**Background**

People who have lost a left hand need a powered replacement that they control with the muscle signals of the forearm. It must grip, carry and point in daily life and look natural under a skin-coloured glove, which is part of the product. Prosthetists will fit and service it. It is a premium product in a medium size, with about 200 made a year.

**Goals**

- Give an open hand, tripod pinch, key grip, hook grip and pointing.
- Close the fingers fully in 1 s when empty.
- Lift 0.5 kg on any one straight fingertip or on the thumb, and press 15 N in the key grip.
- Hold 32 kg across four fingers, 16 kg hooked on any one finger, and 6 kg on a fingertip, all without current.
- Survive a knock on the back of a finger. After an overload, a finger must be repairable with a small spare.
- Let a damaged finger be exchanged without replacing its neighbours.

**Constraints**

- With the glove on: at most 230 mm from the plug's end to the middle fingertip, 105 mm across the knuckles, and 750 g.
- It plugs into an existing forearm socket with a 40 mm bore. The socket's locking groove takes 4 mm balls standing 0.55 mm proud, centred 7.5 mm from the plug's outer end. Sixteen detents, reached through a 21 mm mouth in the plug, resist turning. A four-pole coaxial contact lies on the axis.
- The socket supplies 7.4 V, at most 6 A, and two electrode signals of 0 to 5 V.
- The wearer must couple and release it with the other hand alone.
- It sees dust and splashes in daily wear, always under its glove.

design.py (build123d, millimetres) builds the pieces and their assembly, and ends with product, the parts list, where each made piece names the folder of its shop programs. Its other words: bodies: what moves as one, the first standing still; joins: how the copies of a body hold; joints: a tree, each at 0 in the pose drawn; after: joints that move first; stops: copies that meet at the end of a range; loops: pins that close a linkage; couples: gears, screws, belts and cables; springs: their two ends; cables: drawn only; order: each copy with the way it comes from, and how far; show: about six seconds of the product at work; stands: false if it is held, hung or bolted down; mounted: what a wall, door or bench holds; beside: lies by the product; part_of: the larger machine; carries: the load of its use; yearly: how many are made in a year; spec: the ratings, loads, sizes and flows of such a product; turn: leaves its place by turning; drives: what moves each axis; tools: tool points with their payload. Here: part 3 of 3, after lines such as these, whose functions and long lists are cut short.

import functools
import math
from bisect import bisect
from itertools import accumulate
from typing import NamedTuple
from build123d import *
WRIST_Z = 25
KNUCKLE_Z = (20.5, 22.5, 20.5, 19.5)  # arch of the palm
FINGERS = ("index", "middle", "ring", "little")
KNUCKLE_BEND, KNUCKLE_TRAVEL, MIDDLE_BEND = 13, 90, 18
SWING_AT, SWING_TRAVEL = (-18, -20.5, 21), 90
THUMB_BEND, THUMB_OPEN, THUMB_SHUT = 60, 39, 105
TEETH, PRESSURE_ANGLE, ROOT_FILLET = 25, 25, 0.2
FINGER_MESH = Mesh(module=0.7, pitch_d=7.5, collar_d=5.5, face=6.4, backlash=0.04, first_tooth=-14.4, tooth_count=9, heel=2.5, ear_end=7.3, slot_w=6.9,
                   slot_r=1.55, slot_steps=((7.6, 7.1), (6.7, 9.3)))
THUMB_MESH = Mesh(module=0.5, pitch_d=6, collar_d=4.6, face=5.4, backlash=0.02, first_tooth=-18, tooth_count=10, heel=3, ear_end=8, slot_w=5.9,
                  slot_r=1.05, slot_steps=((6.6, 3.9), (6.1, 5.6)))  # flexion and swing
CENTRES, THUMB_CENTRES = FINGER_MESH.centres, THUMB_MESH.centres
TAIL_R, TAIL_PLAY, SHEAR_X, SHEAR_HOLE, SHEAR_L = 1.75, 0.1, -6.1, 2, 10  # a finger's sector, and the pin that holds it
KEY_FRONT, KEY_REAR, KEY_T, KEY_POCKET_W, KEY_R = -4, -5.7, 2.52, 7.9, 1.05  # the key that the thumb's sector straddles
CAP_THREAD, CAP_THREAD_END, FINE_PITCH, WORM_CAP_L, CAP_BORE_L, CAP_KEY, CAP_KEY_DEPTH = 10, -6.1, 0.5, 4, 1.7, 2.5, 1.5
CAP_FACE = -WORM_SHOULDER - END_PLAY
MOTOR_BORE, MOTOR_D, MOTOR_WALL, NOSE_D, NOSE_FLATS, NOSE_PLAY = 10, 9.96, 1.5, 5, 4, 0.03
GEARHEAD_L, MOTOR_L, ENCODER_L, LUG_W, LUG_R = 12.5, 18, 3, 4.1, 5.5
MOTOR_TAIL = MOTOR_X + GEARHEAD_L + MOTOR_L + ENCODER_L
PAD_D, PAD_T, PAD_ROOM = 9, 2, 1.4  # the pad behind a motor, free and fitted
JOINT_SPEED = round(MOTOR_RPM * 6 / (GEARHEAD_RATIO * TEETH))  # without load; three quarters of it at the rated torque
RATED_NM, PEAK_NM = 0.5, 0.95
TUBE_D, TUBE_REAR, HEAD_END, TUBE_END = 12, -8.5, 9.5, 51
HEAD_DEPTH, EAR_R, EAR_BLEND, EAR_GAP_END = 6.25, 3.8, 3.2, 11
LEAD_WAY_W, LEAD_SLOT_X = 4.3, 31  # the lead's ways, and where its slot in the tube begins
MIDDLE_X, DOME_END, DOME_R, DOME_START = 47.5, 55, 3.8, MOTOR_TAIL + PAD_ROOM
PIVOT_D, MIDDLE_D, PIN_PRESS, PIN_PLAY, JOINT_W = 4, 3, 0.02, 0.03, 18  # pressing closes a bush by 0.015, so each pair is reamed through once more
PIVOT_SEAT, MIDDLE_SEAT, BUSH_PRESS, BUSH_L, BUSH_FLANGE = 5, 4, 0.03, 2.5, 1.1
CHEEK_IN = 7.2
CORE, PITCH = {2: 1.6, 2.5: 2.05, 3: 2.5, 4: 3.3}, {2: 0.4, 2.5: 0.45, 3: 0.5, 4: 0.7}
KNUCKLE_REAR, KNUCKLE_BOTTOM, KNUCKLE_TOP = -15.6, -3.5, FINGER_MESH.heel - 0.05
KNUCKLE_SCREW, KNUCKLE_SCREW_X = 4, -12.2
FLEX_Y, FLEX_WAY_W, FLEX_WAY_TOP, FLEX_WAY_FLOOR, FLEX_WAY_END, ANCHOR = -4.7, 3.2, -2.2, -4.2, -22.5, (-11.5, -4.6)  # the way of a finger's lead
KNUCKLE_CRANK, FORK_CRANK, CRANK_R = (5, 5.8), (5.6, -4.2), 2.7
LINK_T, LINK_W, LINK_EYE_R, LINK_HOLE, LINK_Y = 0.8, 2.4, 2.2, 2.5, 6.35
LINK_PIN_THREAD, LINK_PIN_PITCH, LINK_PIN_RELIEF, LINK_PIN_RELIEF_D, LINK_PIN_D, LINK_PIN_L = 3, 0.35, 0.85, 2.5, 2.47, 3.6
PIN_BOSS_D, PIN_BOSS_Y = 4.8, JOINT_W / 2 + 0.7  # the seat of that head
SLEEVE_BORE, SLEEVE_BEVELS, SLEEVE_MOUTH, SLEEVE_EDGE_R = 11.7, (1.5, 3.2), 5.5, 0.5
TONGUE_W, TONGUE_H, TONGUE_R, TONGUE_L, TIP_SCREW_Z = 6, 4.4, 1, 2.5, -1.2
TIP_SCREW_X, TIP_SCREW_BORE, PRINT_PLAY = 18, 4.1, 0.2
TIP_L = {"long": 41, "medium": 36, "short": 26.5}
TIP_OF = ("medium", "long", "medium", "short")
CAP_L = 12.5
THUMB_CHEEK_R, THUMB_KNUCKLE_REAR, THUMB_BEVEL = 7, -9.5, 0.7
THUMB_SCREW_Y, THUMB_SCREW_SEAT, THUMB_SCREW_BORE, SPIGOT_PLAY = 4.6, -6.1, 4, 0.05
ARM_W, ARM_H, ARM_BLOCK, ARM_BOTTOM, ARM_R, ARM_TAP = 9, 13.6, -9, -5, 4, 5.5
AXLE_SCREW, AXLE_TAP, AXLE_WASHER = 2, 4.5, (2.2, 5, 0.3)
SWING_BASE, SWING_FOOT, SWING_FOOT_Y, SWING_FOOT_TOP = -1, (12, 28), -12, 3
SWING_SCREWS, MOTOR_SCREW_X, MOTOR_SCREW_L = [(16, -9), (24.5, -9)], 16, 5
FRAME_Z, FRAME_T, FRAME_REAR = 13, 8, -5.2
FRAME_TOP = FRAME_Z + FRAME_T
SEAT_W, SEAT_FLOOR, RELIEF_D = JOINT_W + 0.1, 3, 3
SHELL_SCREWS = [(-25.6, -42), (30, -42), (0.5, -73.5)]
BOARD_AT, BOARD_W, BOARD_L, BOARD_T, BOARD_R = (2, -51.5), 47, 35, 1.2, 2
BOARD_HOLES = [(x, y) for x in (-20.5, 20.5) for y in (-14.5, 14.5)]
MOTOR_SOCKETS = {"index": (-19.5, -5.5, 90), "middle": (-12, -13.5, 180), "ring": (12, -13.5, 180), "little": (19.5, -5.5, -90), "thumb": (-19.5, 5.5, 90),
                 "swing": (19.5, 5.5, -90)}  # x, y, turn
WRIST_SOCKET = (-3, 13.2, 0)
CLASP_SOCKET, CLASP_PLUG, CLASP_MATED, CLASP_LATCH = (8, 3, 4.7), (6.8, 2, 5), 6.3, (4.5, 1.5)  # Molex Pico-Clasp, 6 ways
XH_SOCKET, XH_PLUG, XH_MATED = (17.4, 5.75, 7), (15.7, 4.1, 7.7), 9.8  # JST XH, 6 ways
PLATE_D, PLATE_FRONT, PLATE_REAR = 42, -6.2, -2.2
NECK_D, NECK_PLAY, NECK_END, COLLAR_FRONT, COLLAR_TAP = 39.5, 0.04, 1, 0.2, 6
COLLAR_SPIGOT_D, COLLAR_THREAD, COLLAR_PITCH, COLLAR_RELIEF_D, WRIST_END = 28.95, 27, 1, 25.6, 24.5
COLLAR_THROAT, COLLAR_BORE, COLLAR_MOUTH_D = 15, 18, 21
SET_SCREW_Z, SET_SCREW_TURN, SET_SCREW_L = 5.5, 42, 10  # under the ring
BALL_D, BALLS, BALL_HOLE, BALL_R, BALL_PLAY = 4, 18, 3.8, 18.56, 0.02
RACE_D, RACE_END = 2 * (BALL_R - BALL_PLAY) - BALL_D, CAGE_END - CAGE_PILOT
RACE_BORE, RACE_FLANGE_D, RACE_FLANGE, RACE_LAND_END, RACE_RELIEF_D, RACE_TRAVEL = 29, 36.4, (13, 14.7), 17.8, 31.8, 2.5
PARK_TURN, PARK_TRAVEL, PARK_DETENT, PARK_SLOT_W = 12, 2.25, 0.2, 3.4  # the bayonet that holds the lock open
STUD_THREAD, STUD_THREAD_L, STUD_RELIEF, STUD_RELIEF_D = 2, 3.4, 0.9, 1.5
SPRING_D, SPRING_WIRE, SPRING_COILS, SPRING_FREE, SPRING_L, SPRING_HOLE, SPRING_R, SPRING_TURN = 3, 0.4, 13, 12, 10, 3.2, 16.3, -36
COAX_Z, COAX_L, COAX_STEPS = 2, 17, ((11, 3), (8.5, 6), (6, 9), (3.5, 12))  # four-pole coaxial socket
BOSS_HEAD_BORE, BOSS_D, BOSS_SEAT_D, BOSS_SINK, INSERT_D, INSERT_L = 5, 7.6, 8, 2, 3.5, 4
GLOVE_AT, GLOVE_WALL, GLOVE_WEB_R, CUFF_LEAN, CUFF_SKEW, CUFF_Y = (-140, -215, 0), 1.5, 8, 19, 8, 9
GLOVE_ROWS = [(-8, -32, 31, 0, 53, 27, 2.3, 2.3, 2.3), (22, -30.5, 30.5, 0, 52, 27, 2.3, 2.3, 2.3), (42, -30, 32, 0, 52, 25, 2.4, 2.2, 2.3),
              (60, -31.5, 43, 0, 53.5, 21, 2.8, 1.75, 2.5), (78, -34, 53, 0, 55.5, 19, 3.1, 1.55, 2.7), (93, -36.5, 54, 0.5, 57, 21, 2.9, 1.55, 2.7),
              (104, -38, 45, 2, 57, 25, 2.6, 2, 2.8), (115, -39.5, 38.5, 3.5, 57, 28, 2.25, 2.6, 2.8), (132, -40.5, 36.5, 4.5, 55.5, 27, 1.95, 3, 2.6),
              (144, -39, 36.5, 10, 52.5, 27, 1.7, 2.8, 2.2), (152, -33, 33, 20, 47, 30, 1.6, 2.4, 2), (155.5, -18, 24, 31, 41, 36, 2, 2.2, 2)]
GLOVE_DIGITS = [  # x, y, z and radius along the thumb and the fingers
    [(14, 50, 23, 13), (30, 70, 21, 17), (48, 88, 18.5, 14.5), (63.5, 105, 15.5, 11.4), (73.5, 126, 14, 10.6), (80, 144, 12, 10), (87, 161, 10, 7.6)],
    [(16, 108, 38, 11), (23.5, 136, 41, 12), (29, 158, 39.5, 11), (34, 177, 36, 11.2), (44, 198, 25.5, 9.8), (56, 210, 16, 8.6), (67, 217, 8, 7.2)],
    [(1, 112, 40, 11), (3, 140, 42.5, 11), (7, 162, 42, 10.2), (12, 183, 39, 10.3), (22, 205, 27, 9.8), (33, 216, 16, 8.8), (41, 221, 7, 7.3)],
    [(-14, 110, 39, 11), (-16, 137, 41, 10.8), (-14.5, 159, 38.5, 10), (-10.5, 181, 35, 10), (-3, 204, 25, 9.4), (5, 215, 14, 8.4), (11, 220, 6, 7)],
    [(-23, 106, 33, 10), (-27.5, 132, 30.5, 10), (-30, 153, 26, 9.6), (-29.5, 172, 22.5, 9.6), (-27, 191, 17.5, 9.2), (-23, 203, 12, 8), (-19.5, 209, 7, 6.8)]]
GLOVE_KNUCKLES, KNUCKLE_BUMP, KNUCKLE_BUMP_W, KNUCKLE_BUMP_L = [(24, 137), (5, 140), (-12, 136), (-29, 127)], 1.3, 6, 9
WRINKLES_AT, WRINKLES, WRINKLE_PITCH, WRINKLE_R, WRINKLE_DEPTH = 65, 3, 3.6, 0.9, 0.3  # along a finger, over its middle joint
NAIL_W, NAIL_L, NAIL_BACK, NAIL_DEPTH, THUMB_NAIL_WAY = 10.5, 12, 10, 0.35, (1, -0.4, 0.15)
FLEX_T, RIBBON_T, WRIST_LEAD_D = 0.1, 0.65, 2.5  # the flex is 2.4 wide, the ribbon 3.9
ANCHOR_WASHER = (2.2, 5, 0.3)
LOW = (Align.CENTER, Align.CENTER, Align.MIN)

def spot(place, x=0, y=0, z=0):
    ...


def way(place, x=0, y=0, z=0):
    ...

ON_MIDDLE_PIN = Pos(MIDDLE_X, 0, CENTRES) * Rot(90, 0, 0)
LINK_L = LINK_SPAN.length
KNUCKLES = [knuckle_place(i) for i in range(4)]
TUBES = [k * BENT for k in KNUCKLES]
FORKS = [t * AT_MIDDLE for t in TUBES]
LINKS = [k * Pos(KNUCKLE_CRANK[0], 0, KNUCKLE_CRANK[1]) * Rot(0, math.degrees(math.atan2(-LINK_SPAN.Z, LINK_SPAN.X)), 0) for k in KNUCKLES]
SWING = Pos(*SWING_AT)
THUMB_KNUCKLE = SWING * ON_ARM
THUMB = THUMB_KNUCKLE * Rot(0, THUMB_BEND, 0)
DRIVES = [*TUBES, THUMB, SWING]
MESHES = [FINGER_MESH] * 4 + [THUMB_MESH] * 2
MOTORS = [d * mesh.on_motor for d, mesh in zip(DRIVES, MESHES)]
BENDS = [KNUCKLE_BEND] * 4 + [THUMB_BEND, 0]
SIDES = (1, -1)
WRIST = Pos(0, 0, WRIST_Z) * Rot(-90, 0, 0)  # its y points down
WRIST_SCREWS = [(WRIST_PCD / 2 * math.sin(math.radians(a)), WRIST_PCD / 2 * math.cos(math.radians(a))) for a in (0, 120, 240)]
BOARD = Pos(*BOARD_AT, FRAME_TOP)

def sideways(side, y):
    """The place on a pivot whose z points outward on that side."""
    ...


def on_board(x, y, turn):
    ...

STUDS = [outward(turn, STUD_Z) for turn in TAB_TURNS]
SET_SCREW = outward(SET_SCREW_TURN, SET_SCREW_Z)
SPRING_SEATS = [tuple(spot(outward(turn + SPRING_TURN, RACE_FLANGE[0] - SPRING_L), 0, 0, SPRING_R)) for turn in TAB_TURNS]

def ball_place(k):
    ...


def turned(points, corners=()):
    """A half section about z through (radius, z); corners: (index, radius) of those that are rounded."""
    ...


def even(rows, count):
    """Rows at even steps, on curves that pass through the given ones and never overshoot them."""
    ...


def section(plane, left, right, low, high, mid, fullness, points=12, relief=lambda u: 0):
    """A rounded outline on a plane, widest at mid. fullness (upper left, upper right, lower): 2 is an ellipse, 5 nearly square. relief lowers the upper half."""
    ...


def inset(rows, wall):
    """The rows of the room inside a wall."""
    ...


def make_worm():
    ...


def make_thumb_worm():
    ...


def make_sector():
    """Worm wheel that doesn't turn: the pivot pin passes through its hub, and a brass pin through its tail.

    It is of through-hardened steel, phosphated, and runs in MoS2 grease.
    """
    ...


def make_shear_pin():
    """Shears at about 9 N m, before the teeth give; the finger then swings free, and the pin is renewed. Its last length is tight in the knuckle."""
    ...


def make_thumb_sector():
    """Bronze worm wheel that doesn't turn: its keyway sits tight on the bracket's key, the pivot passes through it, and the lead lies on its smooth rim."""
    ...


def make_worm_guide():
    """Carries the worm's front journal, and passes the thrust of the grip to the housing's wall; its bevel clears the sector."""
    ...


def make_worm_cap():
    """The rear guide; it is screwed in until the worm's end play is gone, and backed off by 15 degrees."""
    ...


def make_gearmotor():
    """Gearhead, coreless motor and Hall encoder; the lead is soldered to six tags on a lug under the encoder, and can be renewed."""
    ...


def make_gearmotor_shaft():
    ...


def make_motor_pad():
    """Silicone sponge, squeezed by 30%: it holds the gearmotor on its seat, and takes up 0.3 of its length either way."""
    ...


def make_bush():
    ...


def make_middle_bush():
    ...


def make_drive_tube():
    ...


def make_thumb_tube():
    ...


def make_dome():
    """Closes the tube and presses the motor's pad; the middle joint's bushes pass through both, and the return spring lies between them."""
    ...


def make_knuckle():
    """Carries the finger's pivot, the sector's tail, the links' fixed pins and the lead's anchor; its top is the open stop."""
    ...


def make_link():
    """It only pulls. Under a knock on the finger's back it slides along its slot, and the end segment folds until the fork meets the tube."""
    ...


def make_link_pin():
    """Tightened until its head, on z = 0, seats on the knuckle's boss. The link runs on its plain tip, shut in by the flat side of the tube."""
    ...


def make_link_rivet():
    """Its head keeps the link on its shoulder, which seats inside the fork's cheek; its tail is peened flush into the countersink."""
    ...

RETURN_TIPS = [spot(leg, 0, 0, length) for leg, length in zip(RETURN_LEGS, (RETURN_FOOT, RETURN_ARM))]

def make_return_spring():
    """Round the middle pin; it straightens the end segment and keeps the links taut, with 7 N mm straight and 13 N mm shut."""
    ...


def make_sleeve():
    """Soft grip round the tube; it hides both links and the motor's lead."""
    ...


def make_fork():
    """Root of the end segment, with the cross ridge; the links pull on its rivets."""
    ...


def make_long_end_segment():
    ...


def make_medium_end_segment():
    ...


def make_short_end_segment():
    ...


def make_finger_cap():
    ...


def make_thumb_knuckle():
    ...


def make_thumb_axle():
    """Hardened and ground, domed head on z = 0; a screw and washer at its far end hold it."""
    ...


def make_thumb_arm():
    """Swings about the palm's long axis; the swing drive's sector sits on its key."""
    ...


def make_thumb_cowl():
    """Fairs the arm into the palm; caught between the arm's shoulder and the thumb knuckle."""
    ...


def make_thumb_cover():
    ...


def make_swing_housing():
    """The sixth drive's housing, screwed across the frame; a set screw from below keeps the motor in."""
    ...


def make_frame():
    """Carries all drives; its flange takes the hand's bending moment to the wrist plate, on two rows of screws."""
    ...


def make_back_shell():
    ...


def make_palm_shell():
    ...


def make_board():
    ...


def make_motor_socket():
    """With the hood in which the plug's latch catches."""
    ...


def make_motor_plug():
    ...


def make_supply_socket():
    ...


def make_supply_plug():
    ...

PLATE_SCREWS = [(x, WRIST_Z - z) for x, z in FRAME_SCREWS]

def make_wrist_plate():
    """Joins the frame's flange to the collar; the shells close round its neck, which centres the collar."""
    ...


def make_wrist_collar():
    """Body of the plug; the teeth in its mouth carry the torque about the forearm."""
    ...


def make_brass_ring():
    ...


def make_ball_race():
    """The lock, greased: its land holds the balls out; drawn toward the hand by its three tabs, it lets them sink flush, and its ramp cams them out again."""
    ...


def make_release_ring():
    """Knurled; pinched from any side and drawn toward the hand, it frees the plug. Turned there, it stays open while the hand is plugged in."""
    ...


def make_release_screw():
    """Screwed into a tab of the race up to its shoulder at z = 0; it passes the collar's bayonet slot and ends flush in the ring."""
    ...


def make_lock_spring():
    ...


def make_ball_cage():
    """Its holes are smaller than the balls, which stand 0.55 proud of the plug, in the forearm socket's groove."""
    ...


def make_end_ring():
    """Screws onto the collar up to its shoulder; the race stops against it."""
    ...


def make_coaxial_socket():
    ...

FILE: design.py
# ================================================================ glove
def glove_digit(n, wall):
    """A round limb through its rows, closed by a dome at the last; the outer one has a nail, and wrinkles over its middle joint."""
    rows = GLOVE_DIGITS[n]
    path = Edge.make_spline([Vector(*r[:3]) for r in rows])
    run = [0, *accumulate(math.dist(a[:3], b[:3]) for a, b in zip(rows, rows[1:]))]

    def across(s):
        """Square to the limb, with x toward its back."""
        ahead = path.tangent_at(s / path.length)
        return Plane(path.position_at(s / path.length), x_dir=Vector(1, -0.4, 0).cross(ahead), z_dir=ahead)

    def sizes(less):
        along = [(s * path.length / run[-1], r[3] - less) for s, r in zip(run, rows)]
        tip, end = along[-1][1], path.length - less
        nose = [(end - tip * (1 - math.cos(a)), tip * math.sin(a) + 0.4) for a in (1.2, 0.8, 0.4, 0.05)]
        return even([(less, along[0][1]), *along[1:-1], *nose], 26)

    skin = lambda less: Solid.make_loft([Wire.make_circle(radius, across(s)) for s, radius in sizes(less)])
    if wall:
        return skin(wall)
    with BuildPart(mode=Mode.PRIVATE) as digit:
        add(skin(0))
        bed = across(path.length - NAIL_BACK)
        facing = bed.x_dir if n else bed.z_dir.cross(Vector(THUMB_NAIL_WAY).cross(bed.z_dir))
        with BuildPart(mode=Mode.SUBTRACT):
            with BuildSketch(Plane(bed.origin, x_dir=bed.z_dir, z_dir=facing)):
                RectangleRounded(NAIL_L, NAIL_W, 0.4 * NAIL_W)
            extrude(amount=NAIL_L)
            add(skin(NAIL_DEPTH), mode=Mode.SUBTRACT)
        for k in range(WRINKLES if n else 0):
            s = WRINKLES_AT + (k - 1) * WRINKLE_PITCH
            (s0, r0), (s1, r1) = next(pair for pair in zip(sizes(0), sizes(0)[1:]) if pair[1][0] > s)
            with Locations(across(s).location * Pos(-WRINKLE_R, 0, 0) * Rot(0, 0, 180)):
                Torus(r0 + (r1 - r0) * (s - s0) / (s1 - s0) + 2 * WRINKLE_R - WRINKLE_DEPTH, WRINKLE_R, mode=Mode.SUBTRACT)
    return digit.part


def knuckle_bumps(y):
    return lambda x: -KNUCKLE_BUMP * sum(math.exp(-((x - at_x) / KNUCKLE_BUMP_W) ** 2 - ((y - at_y) / KNUCKLE_BUMP_L) ** 2) for at_x, at_y in GLOVE_KNUCKLES)


@functools.cache
def glove_body(wall=0):
    """The glove's skin, or the core that it is moulded on."""
    rows = inset(GLOVE_ROWS[:-1], wall) if wall else GLOVE_ROWS
    rows = [(rows[0][0] - 4 * wall, *rows[0][1:]), *rows[1:]]
    with BuildPart(mode=Mode.PRIVATE) as body:
        add(Solid.make_loft([section(Plane.XZ.offset(-r[0]), *r[1:6], r[6:], 24, knuckle_bumps(r[0])) for r in even(rows, 30)]))
        add(glove_digit(0, wall))
        fillet(body.edges(Select.NEW), GLOVE_WEB_R + wall)
        for n in (1, 2, 3, 4):
            add(glove_digit(n, wall))
    return body.part


CUFF = Plane((0, CUFF_Y, GLOVE_ROWS[0][5]), z_dir=(math.tan(math.radians(CUFF_SKEW)), 1, math.tan(math.radians(CUFF_LEAN))))


def make_glove():
    with BuildPart() as glove:
        add(glove_body())
        add(glove_body(GLOVE_WALL), mode=Mode.SUBTRACT)
        split(bisect_by=CUFF)
    return glove.part


# ================================================================ standard parts
def screw(d, length, head_d, head_h, key, kind="cap"):
    """The face that bears on the work lies at z = 0; the shank points to -z."""
    r, head = d / 2, head_d / 2
    shank = [(0, -length), (r - 0.12 * d, -length), (r, 0.12 * d - length)]
    tops = {"cap": [(r, 0), (head, 0), (head, 0.9 * head_h), (head - 0.1 * head_h, head_h), (0, head_h)],
            "button": [(r, 0), (head, 0), (head, 0.15 * head_h), (0.9 * head, 0.4 * head_h), (0.45 * head, head_h), (0, head_h)],
            "sunk": [(r, r - head), (head, 0), (0, 0)], "set": [(r, 0), (0, 0)]}
    with BuildPart() as part:
        revolve(turned(shank + tops[kind]), Axis.Z)
        with BuildSketch(Plane.XY.offset(head_h)):
            RegularPolygon(key / 2, 6, major_radius=False)
        extrude(amount=-0.5 * d, mode=Mode.SUBTRACT)
    return part.part


def dowel(d, length):
    with BuildPart() as part:
        Cylinder(d / 2, length, align=LOW)
        chamfer(part.edges().filter_by(GeomType.CIRCLE), d / 10)
    return part.part


def washer(bore, outside, thickness):
    with BuildPart() as part:
        Cylinder(outside / 2, thickness, align=LOW)
        Hole(bore / 2)
    return part.part


def make_insert():
    with BuildPart() as part:
        Cylinder(INSERT_D / 2, INSERT_L, align=(Align.CENTER, Align.CENTER, Align.MAX))
        Hole(2.5 / 2)
    return part.part


def make_ball():
    with BuildPart() as part:
        Sphere(BALL_D / 2)
    return part.part


if __name__ == "__main__":
    tube, worm, sector, guide, cap, bush = make_drive_tube(), make_worm(), make_sector(), make_worm_guide(), make_worm_cap(), make_bush()
    motor, shaft, dome, knuckle, fork = make_gearmotor(), make_gearmotor_shaft(), make_dome(), make_knuckle(), make_fork()
    link, link_pin, sleeve, finger_cap, medium = make_link(), make_link_pin(), make_sleeve(), make_finger_cap(), make_medium_end_segment()

    motor_socket, motor_plug, ball, insert, spring = make_motor_socket(), make_motor_plug(), make_ball(), make_insert(), make_lock_spring()
    thumb_worm, thumb_sector, middle_bush, pad = make_thumb_worm(), make_thumb_sector(), make_middle_bush(), make_motor_pad()
    rivet, return_spring, release_screw, anchor_washer = make_link_rivet(), make_return_spring(), make_release_screw(), washer(*ANCHOR_WASHER)
    pivot_pin, middle_pin, shear_pin = dowel(PIVOT_D, JOINT_W), dowel(MIDDLE_D, JOINT_W), make_shear_pin()
    m2x6, m2x8, m25x8, m25x12 = screw(2, 6, 3.8, 2, 1.5), screw(2, 8, 3.8, 2, 1.5), screw(2.5, 8, 4.7, 1.4, 1.5, "button"), screw(2.5, 12, 4.5, 2.5, 2)
    m2x4, m3x12, m4x12_sunk = screw(2, 4, 3.8, 2, 1.5), screw(3, 12, 5.5, 3, 2.5), screw(4, 12, 8.96, 0, 2.5, "sunk")
    m4x8 = screw(4, 8, 7.6, 2.2, 2.5, "button")
    meshed = [m * Rot(0, 0, TEETH * (bend + mesh.first_tooth - 90)) for m, mesh, bend in zip(MOTORS, MESHES, BENDS)]
    flip, along, across = Rot(180, 0, 0), Rot(0, 90, 0), Rot(90, 0, 0)
    assembly = Compound(children=[
        Pos() * make_frame(),  # Frame-1
        Pos() * make_back_shell(),  # Back shell-1
        Pos() * make_palm_shell(),  # Palm shell-1
        *[Pos(*at, FRAME_TOP) * flip * insert for at in SHELL_SCREWS],  # Insert
        *[Pos(*at, FRAME_Z) * flip * m25x12 for at in SHELL_SCREWS],  # Shell screw
        *[k * knuckle for k in KNUCKLES],  # Knuckle
        *[k * Pos(KNUCKLE_SCREW_X, 0, KNUCKLE_BOTTOM - SEAT_FLOOR) * flip * m4x8 for k in KNUCKLES],  # Knuckle screw
        *[k * Pos(*ANCHOR, KNUCKLE_TOP) * anchor_washer for k in KNUCKLES],  # Anchor washer
        *[k * Pos(*ANCHOR, KNUCKLE_TOP + ANCHOR_WASHER[2]) * m2x4 for k in KNUCKLES],  # Anchor screw
        *[t * tube for t in TUBES],  # Drive tube
        THUMB * make_thumb_tube(),  # Thumb tube-1
        *[m * dome for m in MOTORS[:5]],  # Dome
        *[m * Pos(0, 0, DOME_START - PAD_T) * pad for m in MOTORS[:5]],  # Motor pad
        *[m * motor for m in MOTORS],  # Gearmotor
        *[m * shaft for m in meshed],  # Gearmotor shaft
        *[m * worm for m in meshed[:4]],  # Worm
        *[m * thumb_worm for m in meshed[4:]],  # Thumb worm
        *[m * guide for m in MOTORS],  # Worm guide
        *[m * cap for m in MOTORS],  # Worm cap
        *[k * across * sector for k in KNUCKLES],  # Sector
        *[p * across * thumb_sector for p in (THUMB_KNUCKLE, SWING)],  # Thumb sector
        *[k * Pos(SHEAR_X, 0, 0) * sideways(1, -SHEAR_L / 2) * shear_pin for k in KNUCKLES],  # Shear pin
        *[d * sideways(side, TUBE_D / 2) * bush for d in DRIVES for side in SIDES],  # Bush
        *[t * Pos(MIDDLE_X, 0, CENTRES) * sideways(side, TUBE_D / 2) * middle_bush for t in TUBES for side in SIDES],  # Middle bush
        *[p * sideways(1, -JOINT_W / 2) * pivot_pin for p in [*KNUCKLES, SWING]],  # Pivot pin
        *[f * sideways(1, -JOINT_W / 2) * middle_pin for f in FORKS],  # Middle pin
        *[p * sideways(side, LINK_Y) * link for p in LINKS for side in SIDES],  # Link
        *[p * sideways(side, PIN_BOSS_Y) * link_pin for p in LINKS for side in SIDES],  # Link pin
        *[p * Pos(LINK_L, 0, 0) * sideways(side, JOINT_W / 2) * rivet for p in LINKS for side in SIDES],  # Link rivet
        *[t * ON_MIDDLE_PIN * return_spring for t in TUBES],  # Return spring
        *[t * sleeve for t in TUBES],  # Sleeve
        *[f * fork for f in FORKS],  # Fork
        FORKS[1] * make_long_end_segment(),  # Long end segment-1
        *[FORKS[i] * medium for i in (0, 2)],  # Medium end segment
        FORKS[3] * make_short_end_segment(),  # Short end segment-1
        *[f * Pos(TIP_SCREW_X, 0, TIP_SCREW_Z) * along * m2x8 for f in FORKS],  # Tip screw
        *[f * Pos(TIP_L[size] - CAP_L, 0, 0) * finger_cap for f, size in zip(FORKS, TIP_OF)],  # Finger cap
        SWING * make_swing_housing(),  # Swing housing-1
        *[SWING * Pos(*at, SWING_FOOT_TOP) * m25x8 for at in SWING_SCREWS],  # Housing screw
        SWING * Pos(MOTOR_SCREW_X, 0, THUMB_CENTRES - MOTOR_D / 2 - MOTOR_SCREW_L) * flip * screw(3, MOTOR_SCREW_L, 3, 0, 1.5, "set"),  # Motor screw-1
        SWING * make_thumb_arm(),  # Thumb arm-1
        SWING * make_thumb_cowl(),  # Thumb cowl-1
        THUMB_KNUCKLE * make_thumb_knuckle(),  # Thumb knuckle-1
        *[THUMB_KNUCKLE * Pos(THUMB_SCREW_SEAT, side * THUMB_SCREW_Y, 0) * along * m2x6 for side in SIDES],  # Thumb screw
        THUMB_KNUCKLE * sideways(1, JOINT_W / 2) * make_thumb_axle(),  # Thumb axle-1
        THUMB_KNUCKLE * sideways(-1, JOINT_W / 2) * washer(*AXLE_WASHER),  # Axle washer-1
        THUMB_KNUCKLE * sideways(-1, JOINT_W / 2 + AXLE_WASHER[2]) * m2x4,  # Axle screw-1
        THUMB * Pos(MIDDLE_X, 0, THUMB_CENTRES) * sideways(1, -TUBE_D / 2) * dowel(MIDDLE_SEAT, TUBE_D),  # Dome pin-1
        THUMB * make_thumb_cover(),  # Thumb cover-1
        BOARD * make_board(),  # Board-1
        *[BOARD * Pos(*at, BOARD_T) * m2x6 for at in BOARD_HOLES],  # Board screw
        *[on_board(*at) * motor_socket for at in MOTOR_SOCKETS.values()],  # Motor socket
        *[on_board(*at) * motor_plug for at in MOTOR_SOCKETS.values()],  # Motor plug
        on_board(*WRIST_SOCKET) * make_supply_socket(),  # Supply socket-1
        on_board(*WRIST_SOCKET) * make_supply_plug(),  # Supply plug-1
        WRIST * make_wrist_plate(),  # Wrist plate-1
        *[WRIST * Pos(*at, NECK_END) * m4x12_sunk for at in PLATE_SCREWS],  # Frame screw
        WRIST * make_wrist_collar(),  # Wrist collar-1
        *[WRIST * Pos(*at, PLATE_FRONT) * flip * m3x12 for at in WRIST_SCREWS],  # Wrist screw
        WRIST * make_coaxial_socket(),  # Coaxial socket-1
        WRIST * SET_SCREW * Pos(0, 0, COLLAR_BORE / 2 - 0.03 + SET_SCREW_L) * screw(3, SET_SCREW_L, 3, 0, 1.5, "set"),  # Set screw-1
        WRIST * make_brass_ring(),  # Brass ring-1
        WRIST * make_ball_race(),  # Ball race-1
        WRIST * make_release_ring(),  # Release ring-1
        *[WRIST * at * Pos(0, 0, RACE_FLANGE_D / 2) * release_screw for at in STUDS],  # Release screw
        *[WRIST * Pos(*at) * spring for at in SPRING_SEATS],  # Lock spring
        WRIST * make_ball_cage(),  # Ball cage-1
        *[WRIST * ball_place(k) * ball for k in range(BALLS)],  # Ball
        WRIST * make_end_ring(),  # End ring-1
        Pos(*GLOVE_AT) * make_glove(),  # Glove-1
    ])


# ================================================================ the product
def copies(name, *numbers):
    return [f"{name}-{n}" for n in numbers]


def made(folder, material, finish, **more):
    return {"folder": folder, "material": material, "finish": finish, **more}


def thread(male, d, pitch, start, end):
    return {"male": male, "d": d, "pitch": pitch, "from": start, "to": end}


def put(names, place=Pos(), direction=None, travel=0):
    step = {"put": names if isinstance(names, list) else [names]}
    return {**step, "from": way(place, *direction), "travel": travel} if direction else step


def hinge(name, on, moves, place, at=(0, 0, 0), axis=(0, 1, 0), **more):
    return {"name": name, "type": "hinge", "on": on, "moves": moves, "at": spot(place, *at), "axis": way(place, *axis), **more}


def on(body, place, at, direction):
    return [body, spot(place, *at), way(place, *direction)]


X, Y, Z, BACK, LEFT, DOWN = (1, 0, 0), (0, 1, 0), (0, 0, 1), (-1, 0, 0), (0, -1, 0), (0, 0, -1)
ALLOY, ANODISED, NYLON, RUBBERY = "aluminium 7075-T6", "#1d1d1f anodised", "#2a2a2c plastic", "#242426 rubber"
GEARMOTOR = "DC gear motor 10 mm, coreless, 7.4 V 1.25 A, 3.2 ohm, 27000 rpm, 64:1, with Hall encoder"
SEGMENTS = ["Medium end segment-1", "Long end segment-1", "Medium end segment-2", "Short end segment-1"]
HOUSINGS = [*copies("Drive tube", 1, 2, 3, 4), "Thumb tube-1", "Swing housing-1"]
WORMS = [*copies("Worm", 1, 2, 3, 4), *copies("Thumb worm", 1, 2)]
SECTORS = [*copies("Sector", 1, 2, 3, 4), *copies("Thumb sector", 1, 2)]
AXES = [*(f"{f} knuckle" for f in FINGERS), "thumb flexion", "thumb swing"]
HOLDERS = [*(f"{f} first segment" for f in FINGERS), "thumb", "palm"]
ROTORS = [f"{n} worm" for n in (*FINGERS, "thumb", "swing")]


def cap_threads(mesh):
    return [thread(False, CAP_THREAD, FINE_PITCH, [TUBE_REAR, 0, mesh.centres], [CAP_THREAD_END, 0, mesh.centres])]


def link_pin_threads(x, z):
    return [thread(False, LINK_PIN_THREAD, LINK_PIN_PITCH, [x, side * PIN_BOSS_Y, z], [x, side * CHEEK_IN, z]) for side in SIDES]


def drive_pieces(n):
    return [HOUSINGS[n - 1], f"Gearmotor-{n}", f"Worm guide-{n}", f"Worm cap-{n}", *copies("Bush", 2 * n - 1, 2 * n)]


def drive_steps(n):
    d = DRIVES[n - 1]
    return [put(HOUSINGS[n - 1]), put(f"Bush-{2 * n - 1}", d, Y, 6), put(f"Bush-{2 * n}", d, LEFT, 6), put([f"Gearmotor-{n}", f"Gearmotor shaft-{n}"], d, X, 55),
            put(f"Worm guide-{n}", d, BACK, 18), put(WORMS[n - 1], d, BACK, 18), put(f"Worm cap-{n}", d, BACK, 6)]


def finger_steps(i):
    n, k, t, f = i + 1, KNUCKLES[i], TUBES[i], FORKS[i]
    links = [step for copy, inside in ((2 * n - 1, LEFT), (2 * n, Y)) for step in (put(f"Link-{copy}", f, inside, 2), put(f"Link rivet-{copy}", f, inside, 4))]
    tip = {"group": f"{FINGERS[i]} tip", "steps": [put(f"Fork-{n}"), *links, put(SEGMENTS[i], f, X, 5), put(f"Tip screw-{n}", f, X, 28),
                                                   put(f"Finger cap-{n}", f, X, 10)]}
    finger = {"group": FINGERS[i], "steps": [
        put(f"Knuckle-{n}"), put(f"Sector-{n}", k, X, 20), put(f"Shear pin-{n}", k, Y, 16), put(f"@{FINGERS[i]} drive", t, Z, 18), put(f"Pivot pin-{n}", k, Y, 20),
        put(f"Anchor washer-{n}", k, Z, 20), put(f"Anchor screw-{n}", k, Z, 20), put(f"Sleeve-{n}", t, X, 48), put(f"Motor pad-{n}", t, X, 12),
        put(f"Dome-{n}", t, X, 10), put(f"Middle bush-{2 * n - 1}", t, Y, 6), put(f"Middle bush-{2 * n}", t, LEFT, 6), put(f"@{FINGERS[i]} tip", t, X, 62),
        put(f"Return spring-{n}", t, DOWN, 14), put(f"Middle pin-{n}", t, Y, 20), put(f"Link pin-{2 * n - 1}", k, Y, 5), put(f"Link pin-{2 * n}", k, LEFT, 5)]}
    return [{"group": f"{FINGERS[i]} drive", "steps": drive_steps(n)}, tip, finger, put(f"@{FINGERS[i]}", k, Z, 15), put(f"Knuckle screw-{n}", k, DOWN, 12)]


LUG_X, LUG_Z, LEAD_Z, GROOVE_Z = MOTOR_TAIL - ENCODER_L, 3.9, 2.6, -5.9
FLEX_R, LOOP_X = EAR_R + FLEX_T, -15.3  # round the ear, and the centre of the loop as drawn
PLUG_TOP = FRAME_TOP + BOARD_T + CLASP_MATED


def to_plug(name):
    return ["palm", spot(on_board(*MOTOR_SOCKETS[name]), 0, 0, CLASP_MATED), DOWN]


def finger_flex(i):
    """Stuck to the tube's underside and down one ear. From there it unwinds off the ear, with no edge to pass, into a loop that rolls 3 mm on the frame."""
    t, k, body, mesh = TUBES[i], KNUCKLES[i], HOLDERS[i], FINGER_MESH
    can, skin, top = CENTRES - MOTOR_BORE / 2 - 2 * FLEX_T, CENTRES - TUBE_D / 2 - 2 * FLEX_T, KNUCKLE_TOP + 1.5 * FLEX_T
    leaves = math.degrees(math.acos(EAR_R / math.hypot(mesh.ear_end, mesh.under)) - math.atan2(mesh.under, mesh.ear_end))
    slope, loop_r = t * Rot(0, leaves, 0), (top + FLEX_R) / 2
    return [on(body, t, (LUG_X, 0, can), BACK), on(body, t, (LEAD_SLOT_X + 5, 0, can), BACK), on(body, t, (LEAD_SLOT_X + 1.5, 0, skin), BACK),
            on(body, t, (HEAD_END + SLEEVE_MOUTH, 0, skin), BACK), on(body, t, (HEAD_END, FLEX_Y, mesh.under - 2 * FLEX_T), BACK),
            on(body, slope, (FLEX_R + FLEX_T, FLEX_Y, 6), DOWN), on(body, slope, (FLEX_R, FLEX_Y, 0), DOWN),
            on("palm", k, (0, FLEX_Y, -FLEX_R), BACK), on("palm", k, (LOOP_X, FLEX_Y, -FLEX_R), BACK),
            on("palm", k, (LOOP_X - loop_r, FLEX_Y, top - loop_r), Z), on("palm", k, (ANCHOR[0] - ANCHOR_WASHER[1] / 2, FLEX_Y, top), X)]


def finger_ribbon(i):
    """From the flex's anchor to the board; it doesn't move."""
    k, plug = KNUCKLES[i], to_plug(FINGERS[i])
    rise = spot(k, KNUCKLE_REAR - 3.5, 0, PLUG_TOP + 2 - KNUCKLE_Z[i])
    across = plug[1] + Vector(0, 0, 2) - rise
    return [on("palm", k, (ANCHOR[0] - 1, ANCHOR[1] + ANCHOR_WASHER[1] / 2, KNUCKLE_TOP + RIBBON_T / 2), (-1, 0.6, 0)), ["palm", rise, Z],
            ["palm", rise + across / 2 + Vector(0, 0, across.length / 2), across.normalized()], plug]


def lead_in_tube(body, tube):
    """Back from the lug, out of the slot, and along the tube's underside."""
    mouth = HEAD_END + SLEEVE_MOUTH
    return [on(body, tube, (LUG_X, 0, LUG_Z), BACK), on(body, tube, (LUG_X - 2, 0, LUG_Z), BACK), on(body, tube, (LEAD_SLOT_X + 1.5, 0, LEAD_Z), BACK),
            on(body, tube, (mouth + 2, 0, LEAD_Z), BACK), on(body, tube, (mouth - 1, 0, LEAD_Z - 0.5), (-1, 0, -0.3))]


THUMB_LEAD = [*lead_in_tube("thumb", THUMB), on("thumb bracket", THUMB_KNUCKLE, (KEY_FRONT - 2, 0, GROOVE_Z - 0.4), (-1, 0, 0.3)),
              on("thumb bracket", THUMB_KNUCKLE, (THUMB_KNUCKLE_REAR - 7, 0, GROOVE_Z), BACK),
              on("thumb bracket", SWING, (ARM_BLOCK - 1, -6, -7.5), (1, -0.4, -0.1)), on("thumb bracket", SWING, (-1, -11, -4), (0.6, 0, 0.8)),
              on("palm", SWING, (0, -11, 7), Z), on("palm", SWING, (0.5, -18.5, 14), LEFT), to_plug("thumb")]
SWING_LEAD = [on("palm", SWING, (LUG_X, 0, LUG_Z), BACK), on("palm", SWING, (LUG_X - 5, -5, LUG_Z), LEFT),
              on("palm", SWING, (LUG_X - 2, -20, THUMB_CENTRES + 3.5), (0.4, -1, 0)), to_plug("swing")]
WRIST_LEAD = [["palm", (0, COAX_Z, WRIST_Z), LEFT], ["palm", (0, -0.5, WRIST_Z), LEFT], ["palm", (0, -8.3, WRIST_Z + 7.8), Z],
              ["palm", (0, -16.1, WRIST_Z + 15.6), LEFT], ["palm", (0, -30, WRIST_Z + 15.6), LEFT],
              ["palm", spot(on_board(*WRIST_SOCKET), 0, 0, XH_MATED), DOWN]]


HOOK_X, THUMB_PAD_X = 20, 56  # where a strap lies on a finger, and where the thumb presses
OPEN = [-KNUCKLE_BEND] * 4 + [THUMB_OPEN - THUMB_BEND]


def grip(index=0, middle=0, ring=0, little=0, thumb=0, swing=0, seconds=0.9):
    return {"move": dict(zip(AXES, (index, middle, ring, little, thumb, swing))), "seconds": seconds}


product = {
    "name": "Myoelectric prosthetic hand",
    "yearly": 200,
    "pieces": {
        "Frame": made("frame", ALLOY, ANODISED),
        "Back shell": made("back_shell", "PA12", NYLON),
        "Palm shell": made("palm_shell", "PA12", NYLON),
        "Knuckle": made("knuckle", ALLOY, ANODISED, threads=link_pin_threads(*KNUCKLE_CRANK)),
        "Drive tube": made("drive_tube", ALLOY, ANODISED, threads=cap_threads(FINGER_MESH)),
        "Thumb tube": made("thumb_tube", ALLOY, ANODISED, threads=cap_threads(THUMB_MESH)),
        "Motor pad": made("motor_pad", "foam", "#b0492f rubber"),
        "Dome": made("dome", "aluminium 6061-T6", ANODISED),
        "Worm": made("worm", "stainless steel 420", "stainless steel"),
        "Thumb worm": made("thumb_worm", "stainless steel 420", "stainless steel"),
        "Worm guide": made("worm_guide", "phosphor bronze", "bronze"),
        "Worm cap": made("worm_cap", "phosphor bronze", "bronze",
                         threads=[thread(True, CAP_THREAD, FINE_PITCH, [0, 0, CAP_FACE - WORM_CAP_L], [0, 0, CAP_THREAD_END - 0.1])]),
        "Sector": made("sector", "alloy steel 42CrMo4", "blackened steel"),
        "Shear pin": made("shear_pin", "brass C360", "brass"),
        "Thumb sector": made("thumb_sector", "phosphor bronze", "bronze"),
        "Bush": made("bush", "phosphor bronze", "bronze"),
        "Middle bush": made("middle_bush", "phosphor bronze", "bronze"),
        "Link": made("link", "stainless spring steel 301", "stainless steel"),
        "Link pin": made("link_pin", "phosphor bronze", "bronze",
                         threads=[thread(True, LINK_PIN_THREAD, LINK_PIN_PITCH, [0, 0, -LINK_PIN_RELIEF], [0, 0, CHEEK_IN - PIN_BOSS_Y])]),
        "Link rivet": made("link_rivet", "phosphor bronze", "bronze", set=True),
        "Return spring": made("return_spring", "stainless spring steel 301", "stainless steel", flexible=True),
        "Sleeve": made("sleeve", "rubber EPDM", "#2e2e30 rubber"),
        "Fork": made("fork", ALLOY, ANODISED),
        "Long end segment": made("long_end_segment", "PA12", NYLON),
        "Medium end segment": made("medium_end_segment", "PA12", NYLON),
        "Short end segment": made("short_end_segment", "PA12", NYLON),
        "Finger cap": made("finger_cap", "silicone", RUBBERY),
        "Swing housing": made("swing_housing", ALLOY, ANODISED, threads=cap_threads(THUMB_MESH)),
        "Thumb arm": made("thumb_arm", ALLOY, ANODISED),
        "Thumb cowl": made("thumb_cowl", "PA12", NYLON),
        "Thumb knuckle": made("thumb_knuckle", ALLOY, ANODISED),
        "Thumb axle": made("thumb_axle", "stainless steel 420", "stainless steel"),
        "Thumb cover": made("thumb_cover", "silicone", RUBBERY),
        "Board": made("board", "FR4", "green plastic"),
        "Wrist plate": made("wrist_plate", "aluminium 6061-T6", ANODISED),
        "Wrist collar": made("wrist_collar", "aluminium 6061-T6", ANODISED,
                             threads=[thread(True, COLLAR_THREAD, COLLAR_PITCH, [0, 0, RACE_END + 2], [0, 0, WRIST_END])]),
        "Brass ring": made("brass_ring", "brass C360", "brass"),
        "Ball race": made("ball_race", "stainless steel 420", "stainless steel",
                          threads=[thread(False, STUD_THREAD, PITCH[STUD_THREAD], *(spot(at, 0, 0, d / 2) for d in (RACE_FLANGE_D, RACE_BORE))) for at in STUDS]),
        "Release ring": made("release_ring", "aluminium 6061-T6", ANODISED),
        "Release screw": made("release_screw", "stainless steel 303", "stainless steel",
                              threads=[thread(True, STUD_THREAD, PITCH[STUD_THREAD], [0, 0, -STUD_RELIEF], [0, 0, -STUD_THREAD_L])]),
        "Lock spring": made("lock_spring", "stainless steel 304", "stainless steel"),
        "Ball cage": made("ball_cage", "stainless steel 303", "stainless steel"),
        "End ring": made("end_ring", "aluminium 6061-T6", "aluminium",
                         threads=[thread(False, COLLAR_THREAD, COLLAR_PITCH, [0, 0, RACE_END], [0, 0, WRIST_END])]),
        "Glove": made("glove", "silicone", "#eeaa7c rubber"),
        "Gearmotor": {"bought": GEARMOTOR, "finish": "steel", "material": "steel", "grams": 14},
        "Gearmotor shaft": {"bought": GEARMOTOR, "finish": "steel", "material": "steel", "grams": 0.3},
        "Coaxial socket": {"bought": "prosthetic wrist coaxial socket, 4 poles, 7.4 V 6 A, with lead", "finish": "black plastic",
                           "material": "PBT-GF30", "grams": 7},
        "Motor socket": {"bought": "Molex Pico-Clasp 501331-0607 socket, 6 ways, 2 A", "finish": "white plastic", "material": "PA6", "grams": 0.15},
        "Motor plug": {"bought": "Molex Pico-Clasp 501330-0600 latching plug, 6 ways, 2 A", "finish": "white plastic", "material": "PA6", "grams": 0.1},
        "Supply socket": {"bought": "JST B6B-XH-A socket, 6 ways, 3 A", "finish": "white plastic", "material": "PA6", "grams": 0.6},
        "Supply plug": {"bought": "JST XHP-6 plug, 6 ways, 3 A", "finish": "white plastic", "material": "PA6", "grams": 0.6},
        "Pivot pin": {"bought": "hardened dowel pin ISO 8734, 4 m6 x 18", "finish": "stainless steel", "material": "stainless steel 420", "grams": 1.75},
        "Middle pin": {"bought": "hardened dowel pin ISO 8734, 3 m6 x 18", "finish": "stainless steel", "material": "stainless steel 420", "grams": 1},
        "Anchor washer": {"bought": "NYLON M2"},
        "Dome pin": {"bought": "ISO2338 4x12", "finish": "stainless steel"},
        "Ball": {"bought": "BALL 4", "finish": "stainless steel"},
        "Insert": {"bought": "INSERT M2.5x4"},
        **{name: {"bought": size, "finish": "stainless steel"} for name, size in {
            "Shell screw": "ISO4762 M2.5x12", "Knuckle screw": "ISO7380 M4x8", "Housing screw": "ISO7380 M2.5x8", "Tip screw": "ISO4762 M2x8",
            "Thumb screw": "ISO4762 M2x6", "Board screw": "ISO4762 M2x6", "Axle screw": "ISO4762 M2x4", "Axle washer": "ISO7089 M2",
            "Frame screw": "ISO10642 M4x12", "Wrist screw": "ISO4762 M3x12", "Set screw": "ISO4026 M3x10", "Motor screw": "ISO4026 M3x5",
            "Anchor screw": "ISO4762 M2x4"}.items()}},
    "bodies": {
        "palm": ["Frame-1"],
        **{HOLDERS[i]: [*drive_pieces(i + 1), f"Dome-{i + 1}", f"Motor pad-{i + 1}", f"Sleeve-{i + 1}", f"Return spring-{i + 1}",
                         *copies("Middle bush", 2 * i + 1, 2 * i + 2)] for i in range(4)},
        **{f"{f} end segment": [f"Fork-{i + 1}", SEGMENTS[i], f"Tip screw-{i + 1}", f"Finger cap-{i + 1}", f"Middle pin-{i + 1}",
                                *copies("Link rivet", 2 * i + 1, 2 * i + 2)] for i, f in enumerate(FINGERS)},
        **{f"{f} link {s}": [f"Link-{2 * i + s}"] for i, f in enumerate(FINGERS) for s in (1, 2)},
        "thumb bracket": ["Thumb arm-1", "Thumb cowl-1", "Thumb knuckle-1", *copies("Thumb screw", 1, 2), "Thumb axle-1", "Axle washer-1",
                          "Axle screw-1", *SECTORS[4:], "Pivot pin-5"],
        "thumb": [*drive_pieces(5), "Dome-5", "Motor pad-5", "Dome pin-1", "Thumb cover-1"],
        **{rotor: [WORMS[n - 1], f"Gearmotor shaft-{n}"] for n, rotor in enumerate(ROTORS, 1)},
        "wrist lock": ["Ball race-1", "Release ring-1", *copies("Release screw", 1, 2, 3)]},
    # The worm caps, the end ring and all screws in metal are set with medium threadlocker.
    "joins": [
        *[[f"Bush-{2 * n - s}", housing, "press"] for n, housing in enumerate(HOUSINGS, 1) for s in (0, 1)],
        *[[f"Middle bush-{2 * n - s}", f"{seat}-{n}", "press"] for n in (1, 2, 3, 4) for s in (0, 1) for seat in ("Drive tube", "Dome")],
        *[[f"Pivot pin-{n}", cheeks, "press"] for n, cheeks in enumerate([*copies("Knuckle", 1, 2, 3, 4), "Thumb arm-1"], 1)],
        *[[f"Middle pin-{n}", f"Fork-{n}", "press"] for n in (1, 2, 3, 4)],
        *[[f"Shear pin-{n}", f"Knuckle-{n}", "press"] for n in (1, 2, 3, 4)],
        *[[f"Link rivet-{2 * n - s}", f"Fork-{n}", "stake"] for n in (1, 2, 3, 4) for s in (0, 1)],
        *[[f"Sleeve-{n}", f"Drive tube-{n}", "press"] for n in (1, 2, 3, 4)], ["Thumb cover-1", "Thumb tube-1", "press"],  # stretched on
        *[[f"Finger cap-{i + 1}", SEGMENTS[i], "snap"] for i in range(4)],
        ["Dome pin-1", "Thumb tube-1", "press"], ["Dome pin-1", "Dome-5", "press"],  # m6 in H7, kept in by the cover
        *[[f"Insert-{n}", "Back shell-1", "press"] for n in (1, 2, 3)],  # knurled and set with heat
        *[[f"Motor socket-{n}", "Board-1", "solder"] for n in range(1, 7)], ["Supply socket-1", "Board-1", "solder"],
        *[[f"Motor plug-{n}", f"Motor socket-{n}", "press"] for n in range(1, 7)], ["Supply plug-1", "Supply socket-1", "press"]],  # latches and friction lock
    "joints": [
        *[hinge(AXES[i], "palm", HOLDERS[i], KNUCKLES[i], range=[-KNUCKLE_BEND, KNUCKLE_TRAVEL - KNUCKLE_BEND], lifted=True) for i in range(4)],
        *[hinge(f"{f} middle joint", HOLDERS[i], f"{f} end segment", FORKS[i]) for i, f in enumerate(FINGERS)],
        *[hinge(f"{f} link {s}", "palm", f"{f} link {s}", LINKS[i], (0, side * (LINK_Y + LINK_T), 0)) for i, f in enumerate(FINGERS)
          for s, side in zip((1, 2), SIDES)],
        hinge("thumb swing", "palm", "thumb bracket", SWING, axis=LEFT, range=[0, SWING_TRAVEL], lifted=True),
        hinge("thumb flexion", "thumb bracket", "thumb", THUMB_KNUCKLE, range=[THUMB_OPEN - THUMB_BEND, THUMB_SHUT - THUMB_BEND], lifted=True),
        *[hinge(rotor, holder, rotor, d, (0, 0, mesh.centres), X) for rotor, holder, d, mesh in zip(ROTORS, HOLDERS, DRIVES, MESHES)],
        {"name": "wrist release", "type": "turn-slide", "on": "palm", "moves": "wrist lock", "at": spot(WRIST, 0, 0, RACE_FLANGE[1]), "axis": way(WRIST, *DOWN),
         "range": {"slide": [0, RACE_TRAVEL], "turn": [-PARK_TURN, 0]}, "after": {"wrist release.slide": RACE_TRAVEL}}],
    "springs": [*[{"copy": f"Lock spring-{n}", "from": ["palm", spot(WRIST, x, y, z)], "to": ["wrist lock", spot(WRIST, x, y, z + SPRING_L)]}
                  for n, (x, y, z) in enumerate(SPRING_SEATS, 1)],
                *[{"copy": f"Return spring-{i + 1}", "from": [HOLDERS[i], spot(TUBES[i] * ON_MIDDLE_PIN, *RETURN_TIPS[0])],
                   "to": [f"{f} end segment", spot(TUBES[i] * ON_MIDDLE_PIN, *RETURN_TIPS[1])]} for i, f in enumerate(FINGERS)]],
    # The links are listed as they lie under the return spring, with their pins at the rear end of the slots
    "loops": [{"between": [f"{f} link {s}", f"{f} end segment"], "at": spot(LINKS[i], LINK_L, side * (LINK_Y + LINK_T), 0), "axis": way(LINKS[i], *Y)}
              for i, f in enumerate(FINGERS) for s, side in zip((1, 2), SIDES)],
    "couples": [{"follows": rotor, "drive": axis, "ratio": TEETH, "between": [WORMS[n - 1], SECTORS[n - 1]]}
                for n, (rotor, axis) in enumerate(zip(ROTORS, AXES), 1)],
    # At power-up each drive runs gently to its open stop, from which its encoder counts.
    "stops": [*[{"joint": AXES[i], "at": -KNUCKLE_BEND, "between": [HOUSINGS[i], f"Knuckle-{i + 1}"]} for i in range(4)],
              {"joint": "thumb flexion", "at": THUMB_OPEN - THUMB_BEND, "between": ["Thumb tube-1", "Thumb knuckle-1"]},
              {"joint": "thumb swing", "at": 0, "between": ["Thumb arm-1", "Swing housing-1"]},
              {"joint": "wrist release.slide", "at": 0, "between": ["Ball race-1", "End ring-1"]},
              {"joint": "wrist release.slide", "at": RACE_TRAVEL, "between": ["Ball race-1", "Wrist collar-1"]}],
    # Lifting the payload on one straight finger takes two thirds of the peak torque, for under a second; holding it takes no current.
    "drives": [{"joint": axis, "by": [f"Gearmotor-{n}", f"Gearmotor shaft-{n}"], "rated": RATED_NM, "peak": PEAK_NM, "speed": JOINT_SPEED}
               for n, axis in enumerate(AXES, 1)],
    "tools": [*[{"on": f"Finger cap-{i + 1}", "at": spot(FORKS[i], TIP_L[size] - 6, 0, -5), "payload_kg": 0.5} for i, size in enumerate(TIP_OF)],
              {"on": "Thumb cover-1", "at": spot(THUMB, THUMB_PAD_X, 0, 0), "payload_kg": 0.5}],

    # Supply: 7.4 V, 6 A at most, from the two-cell pack in the forearm socket, whose switch cuts all drives. It comes with two electrode signals
    # through the coaxial socket and the wrist lead (4 x AWG24, 2 x AWG30) to J7 and the slow-blow fuse F1, 5 A; only a grip's last half second takes more.
    # Electrodes, 0 to 5 V: each is divided to 3 V, pulled down and filtered before U1.
    # Logic: the regulator U5 makes 3.3 V, 70 mA, for the controller U1 and the Hall encoders.
    # Motors, 0.6 A rated and limited to 1.25 A: the dual bridge U2 (DRV8848) drives index (J1) and thumb (J5), U3 middle (J2) and ring (J3),
    # and U4 little (J4) and swing (J6). U1 reads every motor's current, and cuts a motor that has stood at its limit for 0.3 s.
    # It can put all bridges to sleep; the worms then hold the grip, so there are no brakes.
    # Each lead has two cores for the winding and four for the encoder, whose signals go to U1. A finger's moving part is a polyimide flex with
    # 12 um of rolled copper on its neutral axis, strained by 0.23% at most. Its eye is clamped under the anchor screw, and a ribbon of AWG28 cores
    # goes on from there to a latching plug. The thumb's two motors have such a ribbon all the way, with strands of 0.025 mm.
    "cables": [*[{"d": FLEX_T, "finish": "black rubber", "through": finger_flex(i)} for i in range(4)],
               *[{"d": RIBBON_T, "finish": "black rubber", "through": lead} for lead in (*map(finger_ribbon, range(4)), THUMB_LEAD, SWING_LEAD)],
               {"d": WRIST_LEAD_D, "finish": "black rubber", "through": WRIST_LEAD}],
    # Each lead is laid in its way as its drive goes in; the thumb's is threaded through the cowl before the cowl goes on.
    "order": [
        put("Frame-1"), put("Wrist plate-1", WRIST, Z, 5), put(copies("Frame screw", 1, 2, 3, 4), WRIST, Z, 15),
        {"group": "ball ring", "steps": [put("Ball cage-1"), *[put(f"Ball-{k + 1}", WRIST * ball_place(k), Y, 6) for k in range(BALLS)],
                                         put("Ball race-1", WRIST, DOWN, 8), put("Brass ring-1", WRIST, DOWN, 12)]},
        {"group": "coupling", "steps": [put("Wrist collar-1"), put(copies("Lock spring", 1, 2, 3), WRIST, Z, 24), put("@ball ring", WRIST, Z, 22),
                                        put("End ring-1", WRIST, Z, 7), put("Coaxial socket-1", WRIST, Z, 25), put("Set screw-1", WRIST * SET_SCREW, Z, 15),
                                        put("Release ring-1", WRIST, DOWN, 10),
                                        *[put(f"Release screw-{n}", WRIST * at, Z, 8) for n, at in enumerate(STUDS, 1)]]},
        put("@coupling", WRIST, Z, 5), put(copies("Wrist screw", 1, 2, 3), WRIST, DOWN, 14),
        {"group": "thumb drive", "steps": [*drive_steps(5), put("Motor pad-5", THUMB, X, 12), put("Dome-5", THUMB, X, 10), put("Dome pin-1", THUMB, Y, 14),
                                           put("Thumb cover-1", THUMB, X, 62)]},
        {"group": "swing drive", "steps": [*drive_steps(6), put("Motor screw-1", SWING, DOWN, 7)]},
        {"group": "thumb", "steps": [put("Thumb arm-1"), put("Thumb sector-2", SWING, X, 14), put("@swing drive", SWING, Z, 16), put("Pivot pin-5", SWING, Y, 22),
                                     put("Thumb cowl-1", SWING, BACK, 22), put("Thumb knuckle-1", SWING, BACK, 4),
                                     put(copies("Thumb screw", 1, 2), THUMB_KNUCKLE, X, 20), put("Thumb sector-1", THUMB_KNUCKLE, X, 14),
                                     put("@thumb drive", THUMB, Z, 25), put("Thumb axle-1", THUMB_KNUCKLE, Y, 20),
                                     put("Axle washer-1", THUMB_KNUCKLE, LEFT, 3), put("Axle screw-1", THUMB_KNUCKLE, LEFT, 6)]},
        put("@thumb", SWING, Z, 35), put(copies("Housing screw", 1, 2), SWING, Z, 22),
        *[step for i in range(4) for step in finger_steps(i)],
        {"group": "board", "steps": [put("Board-1"), put([*copies("Motor socket", *range(1, 7)), "Supply socket-1"], BOARD, Z, 5)]},
        put("@board", BOARD, Z, 25), put(copies("Board screw", 1, 2, 3, 4), BOARD, Z, 20),
        put([*copies("Motor plug", *range(1, 7)), "Supply plug-1"], BOARD, Z, 15),
        {"group": "back", "steps": [put("Back shell-1"), put(copies("Insert", 1, 2, 3), BOARD, DOWN, 6)]},
        put("@back", BOARD, Z, 35), put("Palm shell-1", BOARD, DOWN, 40), put(copies("Shell screw", 1, 2, 3), BOARD, DOWN, 28), put("Glove-1", BOARD, Z, 60)],
    "show": [grip(*OPEN, 70), grip(61, 59, 75, 75, 26, 70), grip(*OPEN, 55), grip(70, 72, 75, 75, 0, 38), grip(70, 72, 75, 75, 27, 38, 0.4),
             grip(-KNUCKLE_BEND, 72, 75, 75, 5, 55), grip()],
    "beside": ["Glove-1"],
    "stands": False, "mounted": ["Wrist collar-1"], "part_of": "prosthetic arm",  # the forearm socket holds the collar by its balls and its teeth
    # Loads: 6 kg on a fingertip, 16 kg hooked on one finger and 15 N in the key grip.
    "spec": {"grams": 655, "volts": 7.4,
             "loads": [{"on": "Finger cap-2", "newtons": 59, "way": Z},
                       {"on": "Drive tube-2", "newtons": 157, "way": way(TUBES[1], *Z), "at": spot(TUBES[1], HOOK_X, 0, CENTRES)},
                       {"on": "Thumb cover-1", "newtons": 15, "way": way(THUMB, *Z), "at": spot(THUMB, THUMB_PAD_X, 0, 0)}]},
    # 32 kg in the hook grip. There the fingers are shut and the load runs along the forearm; here it bears across the open fingers
    "carries": [{"on": copies("Drive tube", 1, 2, 3, 4), "newtons": 314, "way": Z}],
}
